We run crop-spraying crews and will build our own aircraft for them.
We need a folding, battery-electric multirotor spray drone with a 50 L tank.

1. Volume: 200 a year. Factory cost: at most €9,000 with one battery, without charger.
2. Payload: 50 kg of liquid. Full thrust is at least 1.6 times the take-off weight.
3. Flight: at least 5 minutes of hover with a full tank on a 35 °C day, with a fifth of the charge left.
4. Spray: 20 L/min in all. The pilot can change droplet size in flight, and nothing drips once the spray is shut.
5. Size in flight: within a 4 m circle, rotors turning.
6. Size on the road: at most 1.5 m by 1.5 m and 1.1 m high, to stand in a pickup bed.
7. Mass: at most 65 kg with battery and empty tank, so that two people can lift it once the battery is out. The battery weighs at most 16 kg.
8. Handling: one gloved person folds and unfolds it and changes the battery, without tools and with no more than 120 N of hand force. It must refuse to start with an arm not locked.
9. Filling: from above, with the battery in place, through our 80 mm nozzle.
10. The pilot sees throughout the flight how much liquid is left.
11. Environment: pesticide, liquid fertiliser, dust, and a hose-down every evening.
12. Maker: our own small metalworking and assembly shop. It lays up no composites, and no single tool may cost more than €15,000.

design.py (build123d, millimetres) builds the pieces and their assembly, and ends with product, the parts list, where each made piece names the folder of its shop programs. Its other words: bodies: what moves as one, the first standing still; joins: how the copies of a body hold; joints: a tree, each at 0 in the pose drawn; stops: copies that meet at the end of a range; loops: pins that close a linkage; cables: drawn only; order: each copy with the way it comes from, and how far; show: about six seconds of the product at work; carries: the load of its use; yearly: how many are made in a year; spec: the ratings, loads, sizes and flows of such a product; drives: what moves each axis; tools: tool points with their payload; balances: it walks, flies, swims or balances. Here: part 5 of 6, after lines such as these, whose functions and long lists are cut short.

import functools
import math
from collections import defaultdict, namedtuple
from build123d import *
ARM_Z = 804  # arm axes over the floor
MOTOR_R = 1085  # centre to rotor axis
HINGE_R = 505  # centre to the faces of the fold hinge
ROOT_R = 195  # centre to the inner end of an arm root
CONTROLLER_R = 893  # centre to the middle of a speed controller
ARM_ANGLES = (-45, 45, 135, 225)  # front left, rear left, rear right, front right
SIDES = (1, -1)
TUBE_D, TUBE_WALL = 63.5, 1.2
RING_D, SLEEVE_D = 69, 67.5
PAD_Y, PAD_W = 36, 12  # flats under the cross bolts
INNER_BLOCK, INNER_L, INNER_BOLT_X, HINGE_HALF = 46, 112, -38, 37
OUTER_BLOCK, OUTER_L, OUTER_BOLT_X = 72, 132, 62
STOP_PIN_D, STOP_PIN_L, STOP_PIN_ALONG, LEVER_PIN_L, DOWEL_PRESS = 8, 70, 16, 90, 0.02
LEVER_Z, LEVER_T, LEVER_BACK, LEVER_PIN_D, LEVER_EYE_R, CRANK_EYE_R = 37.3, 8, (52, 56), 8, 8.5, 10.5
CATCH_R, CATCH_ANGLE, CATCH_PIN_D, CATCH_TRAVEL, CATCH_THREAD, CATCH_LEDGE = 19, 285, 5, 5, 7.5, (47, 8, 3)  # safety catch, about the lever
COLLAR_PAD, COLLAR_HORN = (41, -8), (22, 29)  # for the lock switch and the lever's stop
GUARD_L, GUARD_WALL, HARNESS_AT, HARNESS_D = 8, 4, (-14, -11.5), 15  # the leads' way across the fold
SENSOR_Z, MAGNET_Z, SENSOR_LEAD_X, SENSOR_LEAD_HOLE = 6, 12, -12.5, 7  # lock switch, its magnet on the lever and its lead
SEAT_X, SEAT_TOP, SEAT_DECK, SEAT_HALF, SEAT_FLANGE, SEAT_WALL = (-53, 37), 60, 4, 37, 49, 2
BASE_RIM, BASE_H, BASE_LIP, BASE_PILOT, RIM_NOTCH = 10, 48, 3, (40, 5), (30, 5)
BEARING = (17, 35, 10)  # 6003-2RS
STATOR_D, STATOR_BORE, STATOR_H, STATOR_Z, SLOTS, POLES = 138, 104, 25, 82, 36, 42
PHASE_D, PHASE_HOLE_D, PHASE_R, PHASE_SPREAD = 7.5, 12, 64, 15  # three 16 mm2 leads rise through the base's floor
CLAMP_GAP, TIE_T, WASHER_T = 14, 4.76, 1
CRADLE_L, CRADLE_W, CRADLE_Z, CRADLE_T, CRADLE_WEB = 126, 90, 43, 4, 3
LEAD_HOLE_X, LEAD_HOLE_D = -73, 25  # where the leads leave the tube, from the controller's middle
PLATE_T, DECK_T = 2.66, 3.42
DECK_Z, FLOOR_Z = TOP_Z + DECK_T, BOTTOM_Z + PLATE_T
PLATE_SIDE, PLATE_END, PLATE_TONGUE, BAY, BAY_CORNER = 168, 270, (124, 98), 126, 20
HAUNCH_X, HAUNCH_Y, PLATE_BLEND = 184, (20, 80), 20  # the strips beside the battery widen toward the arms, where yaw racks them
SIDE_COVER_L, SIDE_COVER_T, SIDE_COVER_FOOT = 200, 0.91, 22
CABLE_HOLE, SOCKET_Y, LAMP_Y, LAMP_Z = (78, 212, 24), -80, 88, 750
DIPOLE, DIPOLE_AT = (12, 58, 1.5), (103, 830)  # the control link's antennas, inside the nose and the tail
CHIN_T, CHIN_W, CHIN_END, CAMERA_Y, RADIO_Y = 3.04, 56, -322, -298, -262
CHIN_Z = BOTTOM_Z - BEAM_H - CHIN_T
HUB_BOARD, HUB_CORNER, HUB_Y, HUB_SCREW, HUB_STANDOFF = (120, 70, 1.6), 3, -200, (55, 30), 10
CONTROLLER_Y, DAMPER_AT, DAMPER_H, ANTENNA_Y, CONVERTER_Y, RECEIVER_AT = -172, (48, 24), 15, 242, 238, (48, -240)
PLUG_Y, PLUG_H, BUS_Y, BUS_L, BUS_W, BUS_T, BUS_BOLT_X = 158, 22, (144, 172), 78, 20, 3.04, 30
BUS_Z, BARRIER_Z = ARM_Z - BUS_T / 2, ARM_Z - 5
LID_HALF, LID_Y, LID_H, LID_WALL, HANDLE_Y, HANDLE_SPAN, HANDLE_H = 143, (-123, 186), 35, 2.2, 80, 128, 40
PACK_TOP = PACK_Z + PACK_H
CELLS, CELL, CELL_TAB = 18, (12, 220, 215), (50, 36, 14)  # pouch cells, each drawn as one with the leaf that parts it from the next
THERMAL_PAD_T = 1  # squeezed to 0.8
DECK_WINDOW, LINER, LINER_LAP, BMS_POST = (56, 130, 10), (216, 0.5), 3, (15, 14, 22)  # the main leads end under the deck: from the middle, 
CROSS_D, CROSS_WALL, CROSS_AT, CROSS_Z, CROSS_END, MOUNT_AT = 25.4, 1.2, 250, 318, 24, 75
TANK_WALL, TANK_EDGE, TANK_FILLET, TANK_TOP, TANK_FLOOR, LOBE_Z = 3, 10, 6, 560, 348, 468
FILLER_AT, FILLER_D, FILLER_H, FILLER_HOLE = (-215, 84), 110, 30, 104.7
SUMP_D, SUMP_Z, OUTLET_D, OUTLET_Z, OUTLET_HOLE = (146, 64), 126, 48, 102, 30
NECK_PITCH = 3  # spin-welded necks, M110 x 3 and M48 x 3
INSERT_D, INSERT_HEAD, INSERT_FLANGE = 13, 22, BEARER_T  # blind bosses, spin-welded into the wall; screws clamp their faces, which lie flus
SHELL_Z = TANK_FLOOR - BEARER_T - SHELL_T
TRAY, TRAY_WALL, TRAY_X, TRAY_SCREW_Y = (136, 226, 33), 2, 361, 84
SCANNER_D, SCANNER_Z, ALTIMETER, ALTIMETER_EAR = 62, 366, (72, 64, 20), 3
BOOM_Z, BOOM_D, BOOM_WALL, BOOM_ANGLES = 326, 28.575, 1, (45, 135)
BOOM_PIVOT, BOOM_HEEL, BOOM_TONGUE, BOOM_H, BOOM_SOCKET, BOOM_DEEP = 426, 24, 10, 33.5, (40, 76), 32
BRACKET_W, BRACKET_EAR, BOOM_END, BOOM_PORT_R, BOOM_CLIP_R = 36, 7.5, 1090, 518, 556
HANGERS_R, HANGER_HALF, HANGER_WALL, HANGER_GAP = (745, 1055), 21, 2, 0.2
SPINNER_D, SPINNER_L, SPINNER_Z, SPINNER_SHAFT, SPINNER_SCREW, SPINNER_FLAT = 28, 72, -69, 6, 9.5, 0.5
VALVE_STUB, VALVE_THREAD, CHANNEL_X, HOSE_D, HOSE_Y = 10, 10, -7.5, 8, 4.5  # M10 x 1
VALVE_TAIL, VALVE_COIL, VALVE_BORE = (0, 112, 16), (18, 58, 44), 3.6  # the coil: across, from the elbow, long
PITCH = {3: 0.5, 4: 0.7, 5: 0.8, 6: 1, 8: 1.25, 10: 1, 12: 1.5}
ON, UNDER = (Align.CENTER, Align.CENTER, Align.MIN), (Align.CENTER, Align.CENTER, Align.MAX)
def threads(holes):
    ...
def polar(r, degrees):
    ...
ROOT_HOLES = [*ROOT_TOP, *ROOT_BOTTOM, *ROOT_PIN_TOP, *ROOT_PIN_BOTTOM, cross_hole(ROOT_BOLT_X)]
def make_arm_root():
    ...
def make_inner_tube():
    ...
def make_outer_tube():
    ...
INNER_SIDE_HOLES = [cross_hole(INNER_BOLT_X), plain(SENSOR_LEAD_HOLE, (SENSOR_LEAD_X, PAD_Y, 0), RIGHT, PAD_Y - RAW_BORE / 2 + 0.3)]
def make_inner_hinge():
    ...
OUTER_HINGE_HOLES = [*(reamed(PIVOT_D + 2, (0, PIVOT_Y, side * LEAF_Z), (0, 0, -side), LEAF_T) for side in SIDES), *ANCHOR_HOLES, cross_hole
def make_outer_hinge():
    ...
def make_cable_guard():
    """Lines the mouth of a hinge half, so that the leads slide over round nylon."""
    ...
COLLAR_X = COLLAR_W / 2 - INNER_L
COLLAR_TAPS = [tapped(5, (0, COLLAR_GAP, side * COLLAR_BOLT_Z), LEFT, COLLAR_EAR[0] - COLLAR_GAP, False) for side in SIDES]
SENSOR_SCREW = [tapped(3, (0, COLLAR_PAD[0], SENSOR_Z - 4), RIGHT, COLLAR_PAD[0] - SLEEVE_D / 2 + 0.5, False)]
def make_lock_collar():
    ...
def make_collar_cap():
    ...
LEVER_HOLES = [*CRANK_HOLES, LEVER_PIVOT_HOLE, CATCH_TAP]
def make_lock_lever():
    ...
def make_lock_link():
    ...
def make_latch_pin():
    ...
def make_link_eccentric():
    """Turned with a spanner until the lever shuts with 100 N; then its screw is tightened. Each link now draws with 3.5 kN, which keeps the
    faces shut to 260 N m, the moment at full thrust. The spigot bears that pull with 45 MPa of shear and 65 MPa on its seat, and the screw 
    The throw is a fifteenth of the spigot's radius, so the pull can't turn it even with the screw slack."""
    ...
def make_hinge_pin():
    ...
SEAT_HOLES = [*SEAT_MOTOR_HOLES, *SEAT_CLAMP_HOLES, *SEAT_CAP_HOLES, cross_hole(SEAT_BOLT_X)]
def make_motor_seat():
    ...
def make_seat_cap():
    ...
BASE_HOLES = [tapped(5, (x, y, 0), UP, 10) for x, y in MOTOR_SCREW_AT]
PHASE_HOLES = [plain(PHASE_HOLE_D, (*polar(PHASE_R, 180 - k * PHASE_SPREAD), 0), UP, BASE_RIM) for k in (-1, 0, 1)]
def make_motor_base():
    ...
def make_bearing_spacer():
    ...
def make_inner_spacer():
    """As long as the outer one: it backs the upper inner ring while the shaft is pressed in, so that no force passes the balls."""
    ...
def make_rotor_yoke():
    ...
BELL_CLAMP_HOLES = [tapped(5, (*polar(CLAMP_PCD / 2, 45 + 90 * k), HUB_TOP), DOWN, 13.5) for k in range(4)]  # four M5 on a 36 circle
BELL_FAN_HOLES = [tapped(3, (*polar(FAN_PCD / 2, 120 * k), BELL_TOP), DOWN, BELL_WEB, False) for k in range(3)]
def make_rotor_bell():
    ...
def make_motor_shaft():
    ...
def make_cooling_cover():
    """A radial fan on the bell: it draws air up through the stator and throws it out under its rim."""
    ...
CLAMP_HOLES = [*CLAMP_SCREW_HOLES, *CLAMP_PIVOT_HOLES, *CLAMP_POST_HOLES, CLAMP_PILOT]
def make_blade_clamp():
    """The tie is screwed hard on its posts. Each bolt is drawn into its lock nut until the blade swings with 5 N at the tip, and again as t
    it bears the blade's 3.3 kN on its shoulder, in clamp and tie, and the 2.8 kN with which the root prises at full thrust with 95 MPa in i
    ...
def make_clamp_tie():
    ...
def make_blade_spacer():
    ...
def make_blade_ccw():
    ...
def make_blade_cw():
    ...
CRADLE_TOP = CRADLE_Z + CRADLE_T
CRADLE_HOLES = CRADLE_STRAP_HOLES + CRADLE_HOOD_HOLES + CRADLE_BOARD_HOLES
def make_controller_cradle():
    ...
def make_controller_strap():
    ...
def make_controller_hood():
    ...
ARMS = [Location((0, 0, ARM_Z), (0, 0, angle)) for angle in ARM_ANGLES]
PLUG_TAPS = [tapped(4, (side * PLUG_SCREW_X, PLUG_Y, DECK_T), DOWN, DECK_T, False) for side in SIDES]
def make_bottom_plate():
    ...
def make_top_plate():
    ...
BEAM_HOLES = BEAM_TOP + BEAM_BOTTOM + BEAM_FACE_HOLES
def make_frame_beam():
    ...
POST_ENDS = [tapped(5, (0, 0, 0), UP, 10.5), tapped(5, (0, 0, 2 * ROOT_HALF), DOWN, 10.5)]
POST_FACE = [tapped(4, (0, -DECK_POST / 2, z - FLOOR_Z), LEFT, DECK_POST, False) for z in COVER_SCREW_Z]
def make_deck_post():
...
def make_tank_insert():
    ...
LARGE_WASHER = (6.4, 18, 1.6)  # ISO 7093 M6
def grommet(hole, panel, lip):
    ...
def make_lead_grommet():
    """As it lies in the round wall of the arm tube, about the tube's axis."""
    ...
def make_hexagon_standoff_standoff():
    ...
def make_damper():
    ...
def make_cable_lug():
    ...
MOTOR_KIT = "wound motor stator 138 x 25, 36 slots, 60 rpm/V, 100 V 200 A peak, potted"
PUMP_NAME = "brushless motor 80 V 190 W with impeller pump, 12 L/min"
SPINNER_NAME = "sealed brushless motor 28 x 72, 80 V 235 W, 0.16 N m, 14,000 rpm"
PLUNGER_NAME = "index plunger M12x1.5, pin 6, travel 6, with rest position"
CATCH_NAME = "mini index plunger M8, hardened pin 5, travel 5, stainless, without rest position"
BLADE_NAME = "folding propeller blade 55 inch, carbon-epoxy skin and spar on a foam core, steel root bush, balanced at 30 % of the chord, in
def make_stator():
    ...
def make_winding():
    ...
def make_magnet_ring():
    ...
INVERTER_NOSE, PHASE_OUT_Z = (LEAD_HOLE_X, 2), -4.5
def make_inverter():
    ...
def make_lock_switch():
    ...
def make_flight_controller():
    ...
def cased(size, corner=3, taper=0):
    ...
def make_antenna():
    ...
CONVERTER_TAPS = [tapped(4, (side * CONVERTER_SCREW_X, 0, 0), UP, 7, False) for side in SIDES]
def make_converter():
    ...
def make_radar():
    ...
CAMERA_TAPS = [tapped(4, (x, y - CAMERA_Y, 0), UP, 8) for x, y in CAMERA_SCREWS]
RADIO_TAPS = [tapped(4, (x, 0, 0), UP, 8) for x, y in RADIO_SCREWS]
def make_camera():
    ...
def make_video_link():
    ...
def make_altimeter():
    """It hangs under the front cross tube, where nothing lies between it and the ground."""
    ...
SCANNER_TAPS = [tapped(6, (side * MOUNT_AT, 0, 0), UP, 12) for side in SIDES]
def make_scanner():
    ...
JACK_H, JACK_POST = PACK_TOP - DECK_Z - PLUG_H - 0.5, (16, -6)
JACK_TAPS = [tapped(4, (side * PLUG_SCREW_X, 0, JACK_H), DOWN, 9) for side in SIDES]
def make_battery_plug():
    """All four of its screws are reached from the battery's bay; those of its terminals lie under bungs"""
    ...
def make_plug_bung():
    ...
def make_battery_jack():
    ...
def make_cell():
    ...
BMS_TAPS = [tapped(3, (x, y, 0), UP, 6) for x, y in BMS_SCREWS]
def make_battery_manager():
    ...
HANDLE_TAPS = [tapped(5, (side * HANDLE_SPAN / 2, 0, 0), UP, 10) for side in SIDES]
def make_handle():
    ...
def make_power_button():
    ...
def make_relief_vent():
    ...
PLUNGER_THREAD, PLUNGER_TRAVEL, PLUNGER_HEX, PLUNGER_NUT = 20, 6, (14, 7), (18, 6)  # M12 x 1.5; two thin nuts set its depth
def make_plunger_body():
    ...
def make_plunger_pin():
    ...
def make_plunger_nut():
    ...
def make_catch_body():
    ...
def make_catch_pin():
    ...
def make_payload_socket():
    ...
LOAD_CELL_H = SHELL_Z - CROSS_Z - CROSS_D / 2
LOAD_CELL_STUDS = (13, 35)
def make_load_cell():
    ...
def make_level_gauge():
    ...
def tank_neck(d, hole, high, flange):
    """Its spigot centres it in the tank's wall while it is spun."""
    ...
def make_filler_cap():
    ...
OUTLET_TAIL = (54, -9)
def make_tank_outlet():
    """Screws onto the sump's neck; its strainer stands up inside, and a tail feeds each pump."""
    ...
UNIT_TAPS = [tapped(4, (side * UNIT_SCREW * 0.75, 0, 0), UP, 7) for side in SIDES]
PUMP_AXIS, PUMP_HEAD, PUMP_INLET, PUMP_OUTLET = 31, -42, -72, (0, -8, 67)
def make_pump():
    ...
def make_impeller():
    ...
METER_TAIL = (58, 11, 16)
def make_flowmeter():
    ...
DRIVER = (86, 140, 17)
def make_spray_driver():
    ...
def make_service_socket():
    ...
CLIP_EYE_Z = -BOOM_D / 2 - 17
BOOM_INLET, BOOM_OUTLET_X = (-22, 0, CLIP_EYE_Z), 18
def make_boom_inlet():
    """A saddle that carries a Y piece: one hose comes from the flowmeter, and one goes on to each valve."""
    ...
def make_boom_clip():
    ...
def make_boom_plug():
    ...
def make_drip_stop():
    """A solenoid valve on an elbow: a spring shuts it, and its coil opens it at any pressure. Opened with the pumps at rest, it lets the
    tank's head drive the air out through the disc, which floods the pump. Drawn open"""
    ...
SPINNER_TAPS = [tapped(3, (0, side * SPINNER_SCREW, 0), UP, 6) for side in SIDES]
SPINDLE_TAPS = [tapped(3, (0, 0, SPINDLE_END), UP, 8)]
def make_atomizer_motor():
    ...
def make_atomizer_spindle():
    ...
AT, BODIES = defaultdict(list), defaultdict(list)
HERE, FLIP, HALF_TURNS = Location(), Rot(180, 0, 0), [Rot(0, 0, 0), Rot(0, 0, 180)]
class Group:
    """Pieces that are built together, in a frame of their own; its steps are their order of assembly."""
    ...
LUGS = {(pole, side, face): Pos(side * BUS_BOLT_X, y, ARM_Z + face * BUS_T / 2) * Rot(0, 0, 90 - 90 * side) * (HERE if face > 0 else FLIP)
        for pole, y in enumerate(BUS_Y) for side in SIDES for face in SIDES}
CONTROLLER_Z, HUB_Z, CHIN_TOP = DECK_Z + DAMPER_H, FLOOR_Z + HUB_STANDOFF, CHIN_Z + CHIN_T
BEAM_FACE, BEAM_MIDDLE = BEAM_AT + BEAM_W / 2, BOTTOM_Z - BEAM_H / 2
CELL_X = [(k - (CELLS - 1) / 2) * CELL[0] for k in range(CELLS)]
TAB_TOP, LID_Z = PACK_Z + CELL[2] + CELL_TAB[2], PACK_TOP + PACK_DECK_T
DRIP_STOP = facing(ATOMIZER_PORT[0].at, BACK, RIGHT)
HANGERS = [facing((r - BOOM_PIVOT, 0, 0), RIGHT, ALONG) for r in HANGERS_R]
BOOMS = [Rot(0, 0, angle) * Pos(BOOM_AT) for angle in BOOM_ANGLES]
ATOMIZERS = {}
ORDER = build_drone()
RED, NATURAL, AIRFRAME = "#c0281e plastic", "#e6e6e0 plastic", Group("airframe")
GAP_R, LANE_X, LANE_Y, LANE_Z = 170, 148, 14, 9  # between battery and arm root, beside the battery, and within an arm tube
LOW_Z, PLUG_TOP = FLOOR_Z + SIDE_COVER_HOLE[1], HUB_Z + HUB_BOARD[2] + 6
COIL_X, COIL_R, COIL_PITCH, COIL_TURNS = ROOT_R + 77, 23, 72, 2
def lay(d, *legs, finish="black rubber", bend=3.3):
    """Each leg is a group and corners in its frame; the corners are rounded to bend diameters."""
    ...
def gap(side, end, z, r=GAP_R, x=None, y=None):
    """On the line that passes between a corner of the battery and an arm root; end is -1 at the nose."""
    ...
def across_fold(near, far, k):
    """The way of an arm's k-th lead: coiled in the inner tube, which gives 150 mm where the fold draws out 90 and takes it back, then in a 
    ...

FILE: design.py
def hub_plug(name, rise):
    x, y = HUB_PLUGS[name]
    return (x, HUB_Y + y, PLUG_TOP), (x, HUB_Y + y, rise)


def wire_arm(n, frame):
    near, far, (x, y) = Group(None, frame), Group(None, frame, f"arm {n}"), polar(1, ARM_ANGLES[n - 1])
    side, end, riser = round(x / abs(x)), round(y / abs(y)), CONTROLLER_R + LEAD_HOLE_X
    inverter = CRADLE_TOP + INVERTER_NOSE[1]
    for pole, bar_y in enumerate(BUS_Y):
        lug, r = (LUGS[pole, side, end] * Pos(LUG_L, 0, LUG_AXIS)).position, GAP_R + 4.5 * end - 2
        run, lane = end * (5.4 + 7.6 * pole), end * LANE_Z * (2 * pole - 1)
        start = [tuple(lug), (side * max(64, r * math.sqrt(2) - bar_y), bar_y, lug.Z)] + [gap(side, way, ARM_Z + run, r, x=LANE_X) for way in SIDES if end < 0]
        lay(6.5, (AIRFRAME, *start), (near, (r, -side * LANE_Y, (run + lane) / 2 + lane / 3), (ROOT_R + 20, -side * LANE_Y, lane), (ROOT_R + 48, -LANE_Y, lane)), *across_fold(near, far, pole),
            (far, (riser - 35, 0.8 * lane, lane), (riser, 0.8 * lane, lane), (riser, 0.8 * lane, inverter)), finish="black rubber" if pole else RED)
    for k, d in enumerate((4, 2.5)):
        z = ARM_Z + 19 + 5 * k + 4.5 * (end + 1)
        start = [Vector(point) + Vector(0, 3.5 * k) for point in hub_plug(f"arm {n}", z)] + [gap(side, -1, z, y=-HUB_Y - 22)] + [gap(side, way, z, x=LANE_X + 8) for way in (-1, 1) if end > 0]
        legs = (AIRFRAME, *map(tuple, start)), (near, (GAP_R, 0, z - ARM_Z), (ROOT_R + 5, 0, 19 + 5 * k))
        if k:
            out, switch = HINGE_R + SENSOR_LEAD_X, (HINGE_R + COLLAR_X, COLLAR_PAD[0] + 3)
            lay(d, *legs, (near, (COIL_X, 0, 8), (HINGE_R - 34, 0, 8), (out, 10, 0), (out, PAD_Y + 9, 0), (out - 20, PAD_Y, -16), (switch[0] + 28, PAD_Y, -16), (*switch, -18), (*switch, SENSOR_Z - 12)))
        else:
            lay(d, *legs, (near, (ROOT_R + 55, -8, 19)), *across_fold(near, far, 2), (far, (riser - 25, 0, 10), (riser, 0, 10), (riser, 0, inverter)))
    lay(HARNESS_D, (near, (HINGE_R + INNER_BOLT_X + 6, *HARNESS_AT), (HINGE_R - 10, *HARNESS_AT)), (far, (HINGE_R + 10, *HARNESS_AT), (HINGE_R + OUTER_BOLT_X + 15, *HARNESS_AT)))  # the braided sleeve
    for k, hole in enumerate(PHASE_HOLES, -1):
        x, y = MOTOR_R + hole.at.X, hole.at.Y
        lay(PHASE_D, (far, (CONTROLLER_R + CRADLE_L / 2 + 16, (PHASE_D + 1) * k, CRADLE_TOP + PHASE_OUT_Z), (x, y, SEAT_TOP - 4 * PHASE_D), (x, y, STATOR_Z - 7)), bend=3.1)


def wire_avionics():
    module, radar, controller = CONVERTER_Y - 19, RADAR_BOSS_Y + 15, CONTROLLER_Z + 12
    hole_x, hole_y, _ = CABLE_HOLE
    lay(6, (AIRFRAME, (TAP_X, PLUG_Y, BARRIER_Z), (TAP_X, PLUG_Y, FLOOR_Z + 10), (TAP_X, module, FLOOR_Z + 10)))
    low = FLOOR_Z + 7
    lay(4, (AIRFRAME, (14, module, low), (14, 196, low), gap(1, 1, low, y=185), gap(1, 1, low, x=138), gap(1, -1, low, x=138), gap(1, -1, ARM_Z - 4, y=160), *hub_plug("supply", ARM_Z - 4)[::-1]))
    lay(4, (AIRFRAME, *hub_plug("controller", ARM_Z + 12), (-hole_x, -hole_y, ARM_Z + 12), (-hole_x, -hole_y, controller), (-40, CONTROLLER_Y, controller)))
    lay(3, (AIRFRAME, (-14, module, low), (-14, 196, low), gap(-1, 1, low, y=185), gap(-1, 1, low, x=143), gap(-1, -1, low, x=143), gap(-1, -1, ARM_Z - 14, y=160), (-hole_x - 5, -hole_y, ARM_Z - 14),
            (-hole_x - 5, -hole_y, controller), (-40, CONTROLLER_Y + 10, controller)))
    lay(3, (AIRFRAME, (DATA_X, PLUG_Y, BARRIER_Z), (DATA_X, PLUG_Y, low), gap(1, 1, low, y=PLUG_Y), gap(1, 1, low, x=143), gap(1, -1, low, x=143), gap(1, -1, ARM_Z, y=172), *hub_plug("battery", ARM_Z)[::-1]))
    lay(3.5, (AIRFRAME, *hub_plug("nose radar", ARM_Z + 8), (0, radar, ARM_Z + 8)))
    lay(3.5, (AIRFRAME, *hub_plug("tail radar", ARM_Z), gap(-1, -1, ARM_Z, y=175), gap(-1, -1, low, x=138), gap(-1, 1, low, x=138), gap(-1, 1, low, y=178), (-62, 240, ARM_Z), (-20, -radar, ARM_Z + 8)))
    for name, x, z in (("camera", 8, CHIN_TOP + 50), ("radio", 32, CHIN_Z)):
        lay(3.5, (AIRFRAME, *hub_plug(name, ARM_Z - 6), (x, -PLATE_END - 8, ARM_Z - 6), (x, -PLATE_END - 8, z)))
    lay(3, (AIRFRAME, (0, CAMERA_Y + 23, CHIN_TOP + 25), (0, RADIO_Y + 7, CHIN_TOP + 25), (-32, RADIO_Y + 7, CHIN_TOP + 25), (-32, RADIO_Y + 7, CHIN_Z)))
    face, deck = CONTROLLER_Y - DAMPER_AT[1] - 7, DECK_Z + 6
    lay(2.5, (AIRFRAME, (0, face, controller), (0, -ANTENNA_Y + 18, DECK_Z + 15)))
    lay(2.5, (AIRFRAME, (34, face, controller), (RECEIVER_AT[0] - 8, RECEIVER_AT[1] + 16, DECK_Z + 12)))
    lay(2.5, (AIRFRAME, (40, CONTROLLER_Y, controller), (127, -135, deck), (128, -118, deck), (LANE_X, -98, deck), (LANE_X, 100, deck), (80, 195, deck), (22, ANTENNA_Y, deck)))
    nose, tail = (Group(None, turn * DIPOLE_SEAT) for turn in HALF_TURNS)
    feed, (x, y) = [(0, 0, 16), (0, 0, DIPOLE[2])], RECEIVER_AT
    lay(1.8, (AIRFRAME, (x + 20.5, y - 14, deck + 3), (x + 42, y - 16, deck + 3)), (nose, (0, -16, 10), *feed))
    lay(1.8, (AIRFRAME, (x + 20.5, y + 14, deck + 3), (x + 40, y + 20, deck + 3), (124, -138, deck + 3), (128, -118, deck + 3), (LANE_X, -98, deck + 3), (LANE_X, 100, deck + 3), (80, 195, deck + 3),
              (30, 274, deck + 3), (-70, 274, deck + 3)), (tail, (0, -16, 10), *feed))
    for side, name in zip(SIDES, ("payload left", "payload right")):
        past, inlet = side * (HAUNCH_X + 12), BEAM_MIDDLE + 15  # round the bottom plate's edge
        to_socket = lambda way: [(past, SOCKET_Y + way * 2.6, LOW_Z), (past, SOCKET_Y + way * 7.5, inlet), (side * (BEAM_FACE + 10), SOCKET_Y + way * 7.5, inlet)]
        to_lamp = [(past, -SOCKET_Y, LOW_Z), (past, LAMP_Y - 28, LAMP_Z), *[(side * (BEAM_FACE + 4), LAMP_Y - y, LAMP_Z) for y in (28, 11)]]
        lay(4, (AIRFRAME, *hub_plug(name, ARM_Z - 6), gap(side, -1, ARM_Z - 6, y=160), gap(side, -1, LOW_Z, x=110), gap(side, -1, LOW_Z, y=-SOCKET_Y + 2.6), *to_socket(-1)))
        lay(4.5, (AIRFRAME, (side * 24, module, LOW_Z), (side * 24, 200, LOW_Z), gap(side, 1, LOW_Z, y=180), gap(side, 1, LOW_Z, x=140), (side * 140, SOCKET_Y + 2.6, LOW_Z), *to_socket(1)))
        lay(2.5, (AIRFRAME, (side * 32, module, LOW_Z), (side * 32, 206, LOW_Z), gap(side, 1, LOW_Z, GAP_R + 6, y=190), gap(side, 1, LOW_Z, GAP_R + 6, x=146 + 10), (side * 158, -SOCKET_Y, LOW_Z), *to_lamp))


def wire_battery():
    pack, under, over = Group(None, body="battery"), LID_Z - BMS_POST[2] + 6, LID_Z + 12
    for side, finish in zip(SIDES, (RED, "black rubber")):
        x = side * CELL_X[-1]
        lay(10, (pack, (x, -CELL_TAB[0], TAB_TOP), (x, -CELL_TAB[0], TAB_TOP + 34), (side * 56, 0, under), (side * (BMS_POST[0] + BMS_POST[1] / 2), 0, under)), finish=finish, bend=3.1)
        lay(10, (pack, (side * JACK_POST[0], 58, over), (side * JACK_POST[0], PLUG_Y + JACK_POST[1] - 7, over)), finish=finish)
    for k, x in enumerate(CELL_X[:-1]):  # a tap from each link; the two main leads are the end taps
        x, side = x + CELL[0] / 2, (-1) ** k
        lay(1.5, (pack, (x, side * CELL_TAB[0], TAB_TOP + CELL_LINK[2]), (x, side * CELL_TAB[0], TAB_TOP + 20), (x / 5, side * 30, TAB_TOP + 30), (x / 5, side * 30, LID_Z)))
    lay(3, (pack, (0, 58, LID_Z + 5), (0, PLUG_Y - 6, LID_Z + 12), (0, PLUG_Y - 6, PACK_TOP)))
    lay(3, (pack, (0, BUTTON_Y, LID_Z + LID_H - 20), (0, BUTTON_Y, LID_Z + 4), (0, -58, LID_Z + 4)))


def wire_sprayer(n, side):
    tray, boom = Group(None, TRAYS[n - 1] * Pos(0, 0, INSERT_FLANGE + TRAY_WALL)), Group(None, BOOMS[n - 1], f"boom {n}")
    pump, meter, behind = Group(None, PUMPS[n - 1]), Group(None, METER), 152

    def down(lane, z):
        """From the driver, over the tray's rim and down the tank's rear wall, side by side."""
        x = 5.5 * lane - 44
        top = tray.point(x, 0, TRAY[2] + 8)
        return (tray, (x, side * DRIVER[1] / 2, 10), (x, side * 86, 12), (x, side * 104, TRAY[2] + 8)), (AIRFRAME, (top[0], behind, top[2]), (top[0], behind, z))

    loop = [(-238, -150, 742), (-243, -158, 690), (-212, -128, 615)] if side < 0 else [(205, SOCKET_Y - 15, 742), (175, -130, 690), (185, -140, TANK_TOP + 5), (266, -50, TANK_TOP + 5)]
    lay(6, (AIRFRAME, (side * (BEAM_FACE + 16), SOCKET_Y - 15, BEAM_MIDDLE + 9), *loop), (tray, (-TRAY[0] / 2 - 10, -side * 22, TRAY[2] + 12), (-22, -side * 22, DRIVER[2])))
    for y in (-22, 22):
        lay(2.5, (tray, (-30, y * 3, DRIVER[2]), (-5, y * 3, TRAY[2] + 6), (30, y, TRAY[2] + 4), (DRIVER[0] / 2 + 8, y / 4, TRAY[2] - 4), (TRAY[0] / 2 - 12, y / 9, TRAY[2] / 2 - TRAY_WALL)), finish=RED)
    lay(5, *down(0, 370), (AIRFRAME, (side * 215, 162, 348), (side * 200, 150, 285)), (pump, (side * 22, 22, PUMP_AXIS)))
    under = SHELL_Z - 7
    lay(3, *down(2, under), (AIRFRAME, (side * (CROSS_AT + 8.5), MOUNT_AT + 8.5, under)))
    lay(3, *down(3, under), (AIRFRAME, (side * (CROSS_AT + 30), 60, under), (side * (CROSS_AT + 30), 30 - MOUNT_AT, under), (side * (CROSS_AT + 8.5), 8.5 - MOUNT_AT, under)))
    if side > 0:
        lay(3.5, *down(1, 356), (AIRFRAME, (215, 172, 338), (20, 172, 330)), (meter, (-20, 23, 22)))
        lay(3.5, *down(4, under), (AIRFRAME, (CROSS_AT + 36, 60, under), (CROSS_AT + 36, -110, under), (200, -200, under), (130, -CROSS_AT - 8, SCANNER_Z), (MOUNT_AT + 7, -CROSS_AT - 8, SCANNER_Z)))
    else:
        lay(3.5, *down(4, under), (AIRFRAME, (-CROSS_AT - 36, 60, under), (-CROSS_AT - 36, -110, under), (-200, -200, under), (-120, 23 - CROSS_AT, CROSS_Z - 18), (-ALTIMETER[0] / 2 + 1, 23 - CROSS_AT, CROSS_Z - 18)))
        lay(3, *down(1, 500), (AIRFRAME, (-205, 175, 452), (-150, 296, 452), (0, 296, 452)), (Group(None, GAUGE), (0, -20, 5)))
    eye, first, tail = BOOM_CLIP_R - BOOM_PIVOT, HANGERS_R[0] - BOOM_PIVOT, (DRIP_STOP * Pos(VALVE_TAIL)).position
    for k, hanger in enumerate(HANGERS):
        shell, atomizer, way = Group(None, BOOMS[n - 1] * hanger, boom.body), ATOMIZERS[2 * n - 1 + k], 2 * k - 1

        def along(y, out, z):
            """Through the clip's eye and under the boom; to the far hanger, on behind the near one and the boom."""
            past = [(first - 100, y, CLIP_EYE_Z), (first - 55, HANGER_HALF + out, CLIP_EYE_Z + z), (first + 60, HANGER_HALF + out, CLIP_EYE_Z + z), (first + 100, BOOM_D / 2 + out - 1, z),
                    (first + 190, BOOM_D / 2 + out - 1, z), (first + 225, 10 + out, z - 22)]
            return boom, (eye - 12, y, CLIP_EYE_Z), (eye + 14, y, CLIP_EYE_Z), *past * k

        def from_driver(lane, y):
            over_hose = [(eye - 100, -side * 26 + y / 3, CLIP_EYE_Z + 6), (eye - 70, y / 6, CLIP_EYE_Z + 11), (eye - 48, 1.3 * y, CLIP_EYE_Z + 4)]
            return *down(lane, 305), (boom, *(over_hose if side * y > 0 else [(eye - 75, -side * 30 + y / 3, CLIP_EYE_Z), (eye - 45, -side * 18 + y / 3, CLIP_EYE_Z)]))

        lay(3.5, *from_driver(5 + k, 11 * way), along(11 * way, 3, 5), (shell, (-60, -36 + 6 * k, -9 * way), (-12, HANGER_LEAD_WAY[1], -9 * way), (3, HANGER_LEAD_WAY[1], 0)),
            (atomizer, (0, 0, 28.5), (0, 0, SPINNER_Z + SPINNER_L)))
        lay(2.5, *from_driver(7 + k, 15 * way), along(15 * way, 3, 9), (shell, (-60, -40 + 6 * k, -13 * way)), (atomizer, (tail.X, 22 * way, 24), (tail.X, 22 * way, -4), (tail.X, VALVE_COIL[0] / 2 * way, -4)))
        lay(HOSE_D, (boom, (BOOM_PORT_R - BOOM_PIVOT + BOOM_OUTLET_X, HOSE_Y * way, CLIP_EYE_Z)), along(HOSE_Y * way, 5.5, -1), (shell, (-58, -36, -2 * way)), (atomizer, (tail.X, 0, tail.Z + 19), tuple(tail)), finish=NATURAL)

    z = OUTLET_Z + OUTLET_TAIL[1]
    lay(16, (AIRFRAME, (side * OUTLET_TAIL[0], 0, z), (side * 122, 0, z)), (pump, (0, PUMP_INLET - 30, PUMP_AXIS), (0, PUMP_INLET, PUMP_AXIS)))
    lay(12, (pump, PUMP_OUTLET, (0, PUMP_OUTLET[1] + 42, PUMP_OUTLET[2])), (meter, (-side * 228, METER_TAIL[1], METER_TAIL[2]), (-side * METER_TAIL[0], METER_TAIL[1], METER_TAIL[2])))
    start = BOOM_PORT_R - BOOM_PIVOT + BOOM_INLET[0]
    lay(12, (meter, (-side * METER_TAIL[0], -METER_TAIL[1], METER_TAIL[2]), (-side * 200, -METER_TAIL[1], METER_TAIL[2])), (Group(None, BOOMS[n - 1]), (-35, -side * 44, -58)),
        (boom, (start - 40, 0, BOOM_INLET[2] - 2), (start, 0, BOOM_INLET[2])), finish=NATURAL)


for number, arm_frame in enumerate(ARMS, 1):
    wire_arm(number, arm_frame)
for number, boom_side in enumerate(SIDES, 1):
    wire_sprayer(number, boom_side)
wire_avionics()
wire_battery()


def placed(name, piece):
    return [place * piece for place in AT[name]]


if __name__ == "__main__":
    assembly = Compound(children=[
        *placed("Bottom plate", make_bottom_plate()),  # Bottom plate
        *placed("Top plate", make_top_plate()),  # Top plate
        *placed("Frame beam", make_frame_beam()),  # Frame beam
        *placed("Deck post", make_deck_post()),  # Deck post
        *placed("Side cover", make_side_cover()),  # Side cover
        *placed("Chin plate", make_chin_plate()),  # Chin plate
        *placed("Nose cover", make_nose_cover()),  # Nose cover
        *placed("Tail cover", make_tail_cover()),  # Tail cover
        *placed("Hub board", make_hub_board()),  # Hub board
        *placed("Bus bar", make_bus_bar()),  # Bus bar
        *placed("Bus cover", make_bus_cover()),  # Bus cover
        *placed("Bus gate", make_bus_gate()),  # Bus gate
        *placed("Battery guide", make_battery_guide()),  # Battery guide
        *placed("Key guide", make_key_guide()),  # Key guide
        *placed("Arm root", make_arm_root()),  # Arm root
        *placed("Inner tube", make_inner_tube()),  # Inner tube

        *placed("Outer tube", make_outer_tube()),  # Outer tube
        *placed("Inner hinge", make_inner_hinge()),  # Inner hinge
        *placed("Outer hinge", make_outer_hinge()),  # Outer hinge
        *placed("Hinge pin", make_hinge_pin()),  # Hinge pin
        *placed("Cable guard", make_cable_guard()),  # Cable guard
        *placed("Lock collar", make_lock_collar()),  # Lock collar
        *placed("Collar cap", make_collar_cap()),  # Collar cap
        *placed("Lock lever", make_lock_lever()),  # Lock lever
        *placed("Lock link", make_lock_link()),  # Lock link
        *placed("Latch pin", make_latch_pin()),  # Latch pin
        *placed("Link eccentric", make_link_eccentric()),  # Link eccentric
        *placed("Motor seat", make_motor_seat()),  # Motor seat
        *placed("Seat cap", make_seat_cap()),  # Seat cap
        *placed("Motor base", make_motor_base()),  # Motor base
        *placed("Bearing spacer", make_bearing_spacer()),  # Bearing spacer
        *placed("Inner spacer", make_inner_spacer()),  # Inner spacer
        *placed("Rotor yoke", make_rotor_yoke()),  # Rotor yoke
        *placed("Rotor bell", make_rotor_bell()),  # Rotor bell
        *placed("Motor shaft", make_motor_shaft()),  # Motor shaft
        *placed("Cooling cover", make_cooling_cover()),  # Cooling cover
        *placed("Blade clamp", make_blade_clamp()),  # Blade clamp
        *placed("Clamp tie", make_clamp_tie()),  # Clamp tie
        *placed("Blade spacer", make_blade_spacer()),  # Blade spacer
        *placed("Controller cradle", make_controller_cradle()),  # Controller cradle
        *placed("Controller strap", make_controller_strap()),  # Controller strap
        *placed("Controller hood", make_controller_hood()),  # Controller hood
        *placed("Battery base", make_battery_base()),  # Battery base
        *placed("Battery end panel", make_end_panel()),  # Battery end panel
        *placed("Battery side panel", make_side_panel()),  # Battery side panel
        *placed("Battery deck", make_battery_deck()),  # Battery deck
        *placed("Deck liner", make_deck_liner()),  # Deck liner
        *placed("Battery lid", make_battery_lid()),  # Battery lid
        *placed("Cell link", make_cell_link()),  # Cell link
        *placed("Cell pad", make_cell_pad()),  # Cell pad
        *placed("Leg socket", make_leg_socket()),  # Leg socket
        *placed("Landing loop", make_landing_loop()),  # Landing loop
        *placed("Foot", make_foot()),  # Foot
        *placed("Cross tube", make_cross_tube()),  # Cross tube
        *placed("Crush plug", make_crush_plug()),  # Crush plug
        *placed("Gear node", make_gear_node()),  # Gear node
        *placed("Leg saddle", make_leg_saddle()),  # Leg saddle
        *placed("Tank", make_tank()),  # Tank
        *placed("Tank bearer", make_tank_bearer()),  # Tank bearer
        *placed("Lower shell", make_lower_shell()),  # Lower shell
        *placed("Sump cover", make_sump_cover()),  # Sump cover
        *placed("Front fairing", make_front_fairing()),  # Front fairing
        *placed("Driver tray", make_driver_tray()),  # Driver tray
        *placed("Boom bracket", make_boom_bracket()),  # Boom bracket
        *placed("Boom root", make_boom_root()),  # Boom root
        *placed("Boom tube", make_boom_tube()),  # Boom tube
        *placed("Hanger front", make_hanger_front()),  # Hanger front
        *placed("Hanger back", make_hanger_back()),  # Hanger back
        *placed("Atomizer housing", make_atomizer_housing()),  # Atomizer housing
        *placed("Atomizer disc", make_atomizer_disc()),  # Atomizer disc
        *placed("Blade CCW", make_blade_ccw()),  # Blade CCW
        *placed("Blade CW", make_blade_cw()),  # Blade CW
        *placed("Stator", make_stator()),  # Stator
        *placed("Stator winding", make_winding()),  # Stator winding
        *placed("Magnet ring", make_magnet_ring()),  # Magnet ring
        *placed("Bearing outer ring", ring(23.2, *BEARING[1:])),  # Bearing outer ring
        *placed("Bearing inner ring", ring(BEARING[0], 22.8, BEARING[2])),  # Bearing inner ring
        *placed("Inverter", make_inverter()),  # Inverter
        *placed("Lock switch", make_lock_switch()),  # Lock switch
        *placed("Lock magnet", Cylinder(3, 3, align=ON)),  # Lock magnet
        *placed("Catch body", make_catch_body()),  # Catch body
        *placed("Catch pin", make_catch_pin()),  # Catch pin
        *placed("Flight controller", make_flight_controller()),  # Flight controller
        *placed("Radio receiver", cased((51, 41, 12))),  # Radio receiver
        *placed("Link antenna", cased(DIPOLE)),  # Link antenna
        *placed("Satellite antenna", make_antenna()),  # Satellite antenna
        *placed("Power module", make_converter()),  # Power module
        *placed("Obstacle radar", make_radar()),  # Obstacle radar
        *placed("Ground radar", make_altimeter()),  # Ground radar
        *placed("Scanning radar", make_scanner()),  # Scanning radar
        *placed("Camera", make_camera()),  # Camera
        *placed("Video link", make_video_link()),  # Video link
        *placed("Payload socket", make_payload_socket()),  # Payload socket
        *placed("Position lamp", cased((24, 16, 8), taper=15)),  # Position lamp
        *placed("Battery plug", make_battery_plug()),  # Battery plug
        *placed("Plug bung", make_plug_bung()),  # Plug bung
        *placed("Battery jack", make_battery_jack()),  # Battery jack
        *placed("Cell", make_cell()),  # Cell
        *placed("Thermal pad", cased((CELLS * CELL[0], CELL[2], THERMAL_PAD_T))),  # Thermal pad
        *placed("Battery manager", make_battery_manager()),  # Battery manager
        *placed("Battery handle", make_handle()),  # Battery handle
        *placed("Power button", make_power_button()),  # Power button
        *placed("Relief vent", make_relief_vent()),  # Relief vent
        *placed("Plunger body", make_plunger_body()),  # Plunger body
        *placed("Plunger pin", make_plunger_pin()),  # Plunger pin
        *placed("Plunger nut", make_plunger_nut()),  # Plunger nut
        *placed("Load cell", make_load_cell()),  # Load cell
        *placed("Level gauge", make_level_gauge()),  # Level gauge
        *placed("Filler neck", tank_neck(FILLER_D, FILLER_HOLE, FILLER_H, FILLER_D + 14)),  # Filler neck
        *placed("Outlet neck", tank_neck(OUTLET_D, OUTLET_HOLE, SUMP_Z - OUTLET_Z, OUTLET_D + 1)),  # Outlet neck
        *placed("Filler cap", make_filler_cap()),  # Filler cap
        *placed("Tank outlet", make_tank_outlet()),  # Tank outlet
        *placed("Pump", make_pump()),  # Pump
        *placed("Pump impeller", make_impeller()),  # Pump impeller
        *placed("Flowmeter", make_flowmeter()),  # Flowmeter
        *placed("Spray driver", make_spray_driver()),  # Spray driver
        *placed("Service socket", make_service_socket()),  # Service socket
        *placed("Boom inlet", make_boom_inlet()),  # Boom inlet
        *placed("Boom clip", make_boom_clip()),  # Boom clip
        *placed("Boom plug", make_boom_plug()),  # Boom plug
        *placed("Drip stop", make_drip_stop()),  # Drip stop
        *placed("Atomizer motor", make_atomizer_motor()),  # Atomizer motor
        *placed("Atomizer spindle", make_atomizer_spindle()),  # Atomizer spindle
        *placed("Band clamp", band_clamp(SLEEVE_D)),  # Band clamp
        *placed("Tube band", band_clamp(TUBE_D)),  # Tube band
        *placed("Tube clip", make_cross_clip()),  # Tube clip
        *placed("Hinge bush", make_hinge_bush()),  # Hinge bush
        *placed("Pin clip", make_pin_clip()),  # Pin clip
        *placed("Stop pin", dowel(STOP_PIN_D, STOP_PIN_L)),  # Stop pin
        *placed("Lever pivot", dowel(LEVER_PIN_D, LEVER_PIN_L)),  # Lever pivot
        *placed("Root pin", make_root_pin()),  # Root pin
        *placed("Shaft circlip", make_shaft_circlip()),  # Shaft circlip
        *placed("Bore circlip", make_bore_circlip()),  # Bore circlip
        *placed("Blade bolt", make_blade_bolt()),  # Blade bolt
        *placed("Fitted bolt", make_fitted_bolt()),  # Fitted bolt
        *placed("Boom washer", ring(8.4, 20, WASHER_T)),  # Boom washer
        *placed("Large washer", ring(*LARGE_WASHER)),  # Large washer
        *placed("Side grommet", grommet(SIDE_COVER_HOLE[2], SIDE_COVER_T, 0.7)),  # Side grommet
        *placed("Deck grommet", grommet(CABLE_HOLE[2], DECK_T, 1)),  # Deck grommet
        *placed("Lead grommet", make_lead_grommet()),  # Lead grommet
        *placed("Phase grommet", grommet(PHASE_HOLE_D, BASE_RIM, 0.7)),  # Phase grommet
        *placed("Switch grommet", grommet(SENSOR_LEAD_HOLE, INNER_SIDE_HOLES[1].deep, 0.7)),  # Switch grommet
        *placed("Tank insert", make_tank_insert()),  # Tank insert
        *placed("Standoff", make_hexagon_standoff_standoff()),  # Standoff
        *placed("Damper", make_damper()),  # Damper
        *placed("Cable lug", make_cable_lug()),  # Cable lug
        *placed("Clinch nut", make_clinch_nut()),  # Clinch nut
        *placed("Button screw M3x6", standard("ISO7380 M3x6")),  # Button screw M3x6
        *placed("Button screw M3x8", standard("ISO7380 M3x8")),  # Button screw M3x8
        *placed("Button screw M3x12", standard("ISO7380 M3x12")),  # Button screw M3x12
        *placed("Button screw M4x8", standard("ISO7380 M4x8")),  # Button screw M4x8
        *placed("Button screw M4x10", standard("ISO7380 M4x10")),  # Button screw M4x10
        *placed("Button screw M4x12", standard("ISO7380 M4x12")),  # Button screw M4x12
        *placed("Button screw M5x10", standard("ISO7380 M5x10")),  # Button screw M5x10
        *placed("Button screw M5x12", standard("ISO7380 M5x12")),  # Button screw M5x12
        *placed("Button screw M5x25", standard("ISO7380 M5x25")),  # Button screw M5x25
        *placed("Button screw M6x16", standard("ISO7380 M6x16")),  # Button screw M6x16
        *placed("Button screw M6x20", standard("ISO7380 M6x20")),  # Button screw M6x20
        *placed("Lock nut M4", standard("ISO10511 M4")),  # Lock nut M4
        *placed("Lock nut M5", standard("ISO10511 M5")),  # Lock nut M5
        *placed("Lock nut M6", standard("ISO10511 M6")),  # Lock nut M6
        *placed("Lock nut M8", standard("ISO10511 M8")),  # Lock nut M8
        *placed("Screw M3x8", standard("ISO4762 M3x8")),  # Screw M3x8
        *placed("Screw M3x10", standard("ISO4762 M3x10")),  # Screw M3x10
        *placed("Screw M3x40", standard("ISO4762 M3x40")),  # Screw M3x40
        *placed("Screw M4x8", standard("ISO4762 M4x8")),  # Screw M4x8
        *placed("Screw M4x12", standard("ISO4762 M4x12")),  # Screw M4x12
        *placed("Screw M4x20", standard("ISO4762 M4x20")),  # Screw M4x20
        *placed("Screw M4x25", standard("ISO4762 M4x25")),  # Screw M4x25
        *placed("Screw M5x12", standard("ISO4762 M5x12")),  # Screw M5x12
        *placed("Screw M5x16", standard("ISO4762 M5x16")),  # Screw M5x16
        *placed("Screw M5x20", standard("ISO4762 M5x20")),  # Screw M5x20
        *placed("Screw M5x40", standard("ISO4762 M5x40")),  # Screw M5x40
        *placed("Screw M5x45", standard("ISO4762 M5x45")),  # Screw M5x45
        *placed("Screw M5x50", standard("ISO4762 M5x50")),  # Screw M5x50
        *placed("Screw M6x12", standard("ISO4762 M6x12")),  # Screw M6x12
        *placed("Screw M6x16", standard("ISO4762 M6x16")),  # Screw M6x16
        *placed("Screw M6x40", standard("ISO4762 M6x40")),  # Screw M6x40
        *placed("Screw M6x75", standard("ISO4762 M6x75")),  # Screw M6x75
        *placed("Screw M8x65", standard("ISO4762 M8x65")),  # Screw M8x65
        *placed("Tapping screw 2.9x6.5", standard("TAPPING 2.9x6.5")),  # Tapping screw 2.9x6.5
        *placed("Tapping screw 2.9x9.5", standard("TAPPING 2.9x9.5")),  # Tapping screw 2.9x9.5
        *placed("Tapping screw 2.9x13", standard("TAPPING 2.9x13")),  # Tapping screw 2.9x13
        *placed("Tapping screw 3.9x13", standard("TAPPING 3.9x13")),  # Tapping screw 3.9x13
        *placed("Tapping screw 3.9x32", standard("TAPPING 3.9x32")),  # Tapping screw 3.9x32
    ])


def made(name, material, finish, holes=(), **more):
    entry = {"folder": name.lower().replace(" ", "_"), "material": material, "finish": finish, **more}
    return {name: entry | ({"threads": threads(holes)} if threads(holes) else {})}


def bought(name, sold_as, material, finish, grams, holes=(), more_threads=(), **more):
    entry, cut = {"bought": sold_as, "material": material, "finish": finish, "grams": grams, **more}, threads(holes) + list(more_threads)
    return {name: entry | ({"threads": cut} if cut else {})}


def thread(d, start, end, male=True, pitch=None):
    return {"male": male, "d": d, "pitch": pitch or PITCH[d], "from": [0, 0, start], "to": [0, 0, end]}


ALLOY, HARD_ALLOY, SHEET, STAINLESS, NYLON = "aluminium 6061-T6", "aluminium 7075-T6", "aluminium 5052-H32", "stainless steel 304", "PA6-GF30"
BLACK, PLASTIC, WHITE, BRIGHT, RUBBER = "black anodised", "black plastic", "white plastic", "stainless steel", "black rubber"
FASTENERS = {name: standard_name(name) for name in AT if standard_name(name)}
ROTORS, ARM_NUMBERS = {f"rotor {n}": 1 if n % 2 else -1 for n in range(1, 5)}, range(1, 5)
SPRAY = ["pump 1", "pump 2", "disc 1", "disc 2", "disc 3", "disc 4"]
CATCHES = [*(f"catch {n}" for n in ARM_NUMBERS), "boom catch 1", "boom catch 2"]

product = {
    "name": "Four-arm folding spray drone, 50 L",
    "yearly": 200,
    "pieces": {
        **made("Bottom plate", HARD_ALLOY, BLACK),
        **made("Top plate", HARD_ALLOY, BLACK, PLUG_TAPS),
        **made("Frame beam", ALLOY, BLACK, BEAM_HOLES),
        **made("Deck post", ALLOY, BLACK, POST_ENDS + POST_FACE),
        **made("Side cover", SHEET, BLACK),
        **made("Chin plate", ALLOY, BLACK),
        **made("Nose cover", "PC-ABS", PLASTIC),
        **made("Tail cover", "PC-ABS", PLASTIC),
        **made("Hub board", "FR4", "green plastic"),
        **made("Bus bar", "copper", "tin"),
        **made("Bus cover", "PA12", PLASTIC),
        **made("Bus gate", "PA12", PLASTIC),
        **made("Battery guide", "PA12", PLASTIC),
        **made("Key guide", "PA12", PLASTIC),
        **made("Arm root", ALLOY, BLACK, ROOT_HOLES),
        **made("Inner tube", HARD_ALLOY, BLACK),
        **made("Outer tube", HARD_ALLOY, BLACK),
        **made("Inner hinge", ALLOY, BLACK),
        **made("Outer hinge", ALLOY, BLACK, OUTER_HINGE_HOLES),
        **made("Hinge pin", "alloy steel 42CrMo4", "zinc steel"),
        **made("Cable guard", "PA6", PLASTIC),
        **made("Lock collar", ALLOY, BLACK, COLLAR_TAPS + SENSOR_SCREW),
        **made("Collar cap", ALLOY, BLACK),
        **made("Lock lever", ALLOY, BLACK, LEVER_HOLES),
        **made("Lock link", STAINLESS, BRIGHT),
        **made("Latch pin", "alloy steel 42CrMo4", "zinc steel"),
        **made("Link eccentric", "phosphor bronze", "brass"),
        **made("Motor seat", ALLOY, BLACK, SEAT_HOLES),
        **made("Seat cap", NYLON, PLASTIC),
        **made("Motor base", ALLOY, BLACK, BASE_HOLES),
        **made("Bearing spacer", ALLOY, "aluminium"),
        **made("Inner spacer", ALLOY, "aluminium"),
        **made("Rotor yoke", "mild steel S235", "black paint"),
        **made("Rotor bell", ALLOY, BLACK, BELL_CLAMP_HOLES + BELL_FAN_HOLES),
        **made("Motor shaft", "stainless steel 420", BRIGHT),
        **made("Cooling cover", NYLON, PLASTIC),
        **made("Blade clamp", HARD_ALLOY, BLACK, CLAMP_HOLES),
        **made("Clamp tie", HARD_ALLOY, BLACK),
        **made("Blade spacer", "acetal (POM)", PLASTIC),
        **made("Controller cradle", "aluminium 6063-T6", BLACK, CRADLE_HOLES),
        **made("Controller strap", NYLON, PLASTIC),
        **made("Controller hood", "PC-ABS V0", PLASTIC),
        **made("Battery base", SHEET, BLACK),
        **made("Battery end panel", "aluminium 6063-T6", BLACK, END_PANEL_HOLES),
        **made("Battery side panel", "aluminium 6063-T6", "aluminium"),
        **made("Battery deck", SHEET, BLACK),
        **made("Deck liner", "PC V0", PLASTIC),
        **made("Battery lid", "PC-ABS V0", PLASTIC),
        **made("Cell link", "copper", "tin"),
        **made("Cell pad", "foam", RUBBER),
        **made("Leg socket", "aluminium A356", "black paint"),
        **made("Landing loop", ALLOY, BLACK),
        **made("Foot", "rubber EPDM", RUBBER),
        **made("Cross tube", HARD_ALLOY, BLACK),
        **made("Crush plug", ALLOY, "aluminium"),
        **made("Gear node", ALLOY, BLACK),
        **made("Leg saddle", ALLOY, BLACK, SADDLE_HOLES),
        **made("Tank", "HDPE", WHITE),
        **made("Tank bearer", SHEET, BLACK),
        **made("Lower shell", "ABS", PLASTIC),
        **made("Sump cover", "ABS", PLASTIC),
        **made("Front fairing", "ASA", WHITE),
        **made("Driver tray", "ASA", PLASTIC),
        **made("Boom bracket", ALLOY, BLACK, BRACKET_HOLES),
        **made("Boom root", ALLOY, BLACK),
        **made("Boom tube", ALLOY, BLACK),
        **made("Hanger front", NYLON, PLASTIC),
        **made("Hanger back", NYLON, PLASTIC),
        **made("Atomizer housing", ALLOY, BLACK, ATOMIZER_HOLES),
        **made("Atomizer disc", "acetal (POM)", PLASTIC),
        **bought("Blade CCW", f"{BLADE_NAME}, anticlockwise", "carbon fibre", PLASTIC, 190),
        **bought("Blade CW", f"{BLADE_NAME}, clockwise", "carbon fibre", PLASTIC, 190),
        **bought("Stator", MOTOR_KIT, "electrical steel M270-35A", "dark grey paint", 690),
        **bought("Stator winding", MOTOR_KIT, "copper", "copper", 390),
        **bought("Magnet ring", "rotor magnets N45SH, 42 poles, 147.6 x 25", "neodymium", "nickel", 260),
        "Bearing outer ring": {"bought": "BEARING 6003"},
        "Bearing inner ring": {"bought": "BEARING 6003"},
        **bought("Inverter", "field-oriented motor inverter 100 V, 120 A, 200 A peak, CAN, potted", "FR4", "green plastic", 190),
        **bought("Lock switch", "reed switch, potted, 24 x 11 x 6, 30 V 0.5 A, closes within 4 mm of a 6 x 3 magnet", "ABS", PLASTIC, 3),
        "Lock magnet": {"bought": "MAGNET 6x3"},
        **bought("Catch body", CATCH_NAME, STAINLESS, BRIGHT, 5, more_threads=[thread(8, 0, -CATCH_THREAD)]),
        **bought("Catch pin", CATCH_NAME, "stainless steel 420", PLASTIC, 8),
        **bought("Flight controller", "flight controller 12 V 6 W, sealed, two supply inputs, two CAN ports, three inertial units, two barometers, RTK", "aluminium 6061-T6", BLACK, 140),
        **bought("Radio receiver", "radio receiver 2.4 GHz, 5 V, two antenna inputs, 51 x 41 x 12", "ABS", PLASTIC, 14),
        **bought("Link antenna", "dipole antenna 2.4 GHz, self-adhesive, 58 x 12, with coaxial lead", "FR4", PLASTIC, 3),
        **bought("Satellite antenna", "RTK satellite antenna, active, 44 x 18", "ABS", PLASTIC, 25),
        **bought("Power module", "potted power module 100 V in, separate converters for 12 V 6 A and 12 V 1 A, two fused 15 A payload outlets", "aluminium 6061-T6", BLACK, 90, CONVERTER_TAPS),
        **bought("Obstacle radar", "obstacle radar 79 GHz, 12 V 2.5 W, CAN", "PC", PLASTIC, 85),
        **bought("Ground radar", "ground radar 24 GHz, 12 V 2 W, CAN, IP67", "PC", PLASTIC, 95),
        **bought("Scanning radar", "scanning terrain radar 79 GHz, 12 V 12 W, CAN", "PC", PLASTIC, 260, SCANNER_TAPS),
        **bought("Camera", "pilot's camera with lamp, 12 V 5 W, IP67", "PC", PLASTIC, 80, CAMERA_TAPS),
        **bought("Video link", "video and data radio 5.8 GHz with built-in antennas, 12 V 8 W, CAN, IP67", "PC", PLASTIC, 110, RADIO_TAPS),
        **bought("Payload socket", "sealed connector block, 6 ways, 100 V 15 A", "PA6", PLASTIC, 22),
        **bought("Position lamp", "LED position lamp 12 V 1 W", "PC", RED, 4),
        **bought("Battery plug", "blade power connector 100 V 300 A, 600 A for 10 s, with guide pins, signal pins and a fused 30 A tap, plug with a flange gasket, whose insert floats 2 mm", NYLON, PLASTIC, 170),
        **bought("Plug bung", "push-in rubber bung for an 11 mm hole", "rubber EPDM", RUBBER, 0.6),
        **bought("Battery jack", "blade power connector 100 V 300 A, 600 A for 10 s, with signal pins, sealed socket", NYLON, PLASTIC, 130, JACK_TAPS),
        **bought("Cell", "lithium pouch cell 3.8 V 30 Ah, 12 C, 20 C for 10 s", "aluminium foil", "aluminium", 530),
        **bought("Thermal pad", "thermal gap pad 2 W/mK, insulating, tacky, 216 x 215 x 1", "silicone", "grey plastic", 110),
        **bought("Relief vent", "snap-in battery vent 24: breather membrane, IP67, and a relief valve that opens at 0.1 bar", "PA6", PLASTIC, 6),
        **bought("Battery manager", "battery protection board 18S 300 A, 600 A for 10 s, with fuse, pre-charge, switch, balancing, thermistors and CAN", "FR4", "green plastic", 160, BMS_TAPS),
        **bought("Battery handle", "bow handle 128, M5", NYLON, PLASTIC, 26, HANDLE_TAPS),
        **bought("Power button", "snap-in panel push button 16, sealed, 24 V 2 A", "PA6", PLASTIC, 8),
        **bought("Plunger body", PLUNGER_NAME, "mild steel S235", "zinc steel", 16, more_threads=[thread(12, 0, -PLUNGER_THREAD)]),
        **bought("Plunger pin", PLUNGER_NAME, "steel C45", PLASTIC, 16),
        "Plunger nut": {"bought": "ISO4035 M12x1.5"},
        **bought("Load cell", "stud load cell 50 kg, M6", STAINLESS, BRIGHT, 42, more_threads=[thread(6, 0, LOAD_CELL_STUDS[0]), thread(6, -LOAD_CELL_H, -LOAD_CELL_H - LOAD_CELL_STUDS[1])]),
        **bought("Level gauge", "non-contact level sensor 12 V", "ABS", PLASTIC, 10),
        **bought("Filler neck", "spin-weld tank neck M110 x 3, 100 bore", "HDPE", WHITE, 65, more_threads=[thread(FILLER_D, FILLER_H, 8, pitch=NECK_PITCH)]),
        **bought("Outlet neck", "spin-weld tank neck M48 x 3", "HDPE", WHITE, 24, more_threads=[thread(OUTLET_D, SUMP_Z - OUTLET_Z, 8, pitch=NECK_PITCH)]),
        **bought("Filler cap", "vented tank cap M110 x 3 with EPDM gasket", "PP", PLASTIC, 70, more_threads=[thread(FILLER_D, 0, -18, False, NECK_PITCH)]),
        **bought("Tank outlet", "tank outlet M48 x 3 with EPDM gasket, strainer and two 13 mm tails", "PP", PLASTIC, 65, more_threads=[thread(OUTLET_D, 0, 12, False, NECK_PITCH)]),
        **bought("Pump", PUMP_NAME, "PP", PLASTIC, 270, UNIT_TAPS),
        **bought("Pump impeller", PUMP_NAME, "PP", PLASTIC, 20),
        **bought("Flowmeter", "ultrasonic flowmeter, two channels, 12 V", "PP", PLASTIC, 90, UNIT_TAPS),
        **bought("Spray driver", "potted driver for a pump, two atomizers and two valves, 100 V 15 A, with a fused 12 V 3 A outlet, weighing inputs and CAN", "FR4", PLASTIC, 150),
        **bought("Service socket", "sealed snap-in service socket 12 with cap", "PA6", PLASTIC, 7),
        **bought("Boom inlet", "boom saddle 28 with a Y piece, one 9 mm and two 6 mm hose tails", "PA6", PLASTIC, 9),
        **bought("Boom clip", "boom clip 28 with an eye for hoses and leads", "PA6", PLASTIC, 5),
        **bought("Boom plug", "tube plug 28", "PA6", PLASTIC, 3),
        **bought("Drip stop", "direct-acting solenoid valve, normally closed, 0 to 3 bar, 12 V 3 W, IP67, 6 mm hose tail to M10x1 elbow", "PP", PLASTIC, 36, more_threads=[thread(VALVE_STUB, 0, -VALVE_THREAD)]),
        **bought("Atomizer motor", SPINNER_NAME, STAINLESS, "steel", 140, SPINNER_TAPS),
        **bought("Atomizer spindle", SPINNER_NAME, STAINLESS, BRIGHT, 50, SPINDLE_TAPS),
        **bought("Band clamp", "T-bolt band clamp 64-69", STAINLESS, BRIGHT, 32),
        **bought("Tube band", "T-bolt band clamp 60-65", STAINLESS, BRIGHT, 30),
        **bought("Tube clip", "snap clip for 25.4 tube with a cable-tie eye", "PA6", PLASTIC, 4),
        **bought("Hinge bush", "flanged plain bush 10 x 12 x 10, flange 18, plastic", "acetal (POM)", PLASTIC, 0.7),
        "Pin clip": {"bought": "DIN6799 8"},
        **bought("Stop pin", "hardened dowel pin 8 m6 x 70, stainless, ISO 8734", "stainless steel 420", BRIGHT, 27),
        **bought("Lever pivot", "hardened dowel pin 8 m6 x 90, stainless, ISO 8734", "stainless steel 420", BRIGHT, 35),
        **bought("Root pin", "slotted spring pin 5 x 10, heavy, ISO 8752, stainless", "stainless spring steel 301", BRIGHT, 0.9),
        **bought("Shaft circlip", "shaft circlip DIN 471 17 x 1, groove 16.2 x 1.1, stainless", "stainless spring steel 301", BRIGHT, 0.8, flexible=True),
        **bought("Bore circlip", "bore circlip DIN 472 35 x 1.5, groove 37 x 1.6, stainless", "stainless spring steel 301", BRIGHT, 3.5, flexible=True),
        **bought("Blade bolt", "shoulder screw 10 x 25, M8, ISO 7379, stainless A4-80", "stainless steel 316", BRIGHT, 30, more_threads=[thread(8, -2.8, -13)]),
        **bought("Fitted bolt", "shoulder screw 6 x 70, M5, ISO 7379, stainless A4-80", "stainless steel 316", BRIGHT, 19, more_threads=[thread(5, *FITTED_THREAD)]),
        "Clinch nut": {"bought": "CLINCH M6"},
        **bought("Boom washer", "friction washer 8 x 20 x 1", "PA6", PLASTIC, 0.3),
        **bought("Large washer", "large washer ISO7093 M6, 18 x 1.6, A2", STAINLESS, BRIGHT, 2.8),
        **bought("Side grommet", "push-in rubber grommet for a 14 mm hole, 14 x 10, 1 mm panel", "rubber EPDM", RUBBER, 1),
        **bought("Deck grommet", "push-in rubber grommet for a 24 mm hole, 24 x 20, 3.5 mm panel", "rubber EPDM", RUBBER, 1.8),
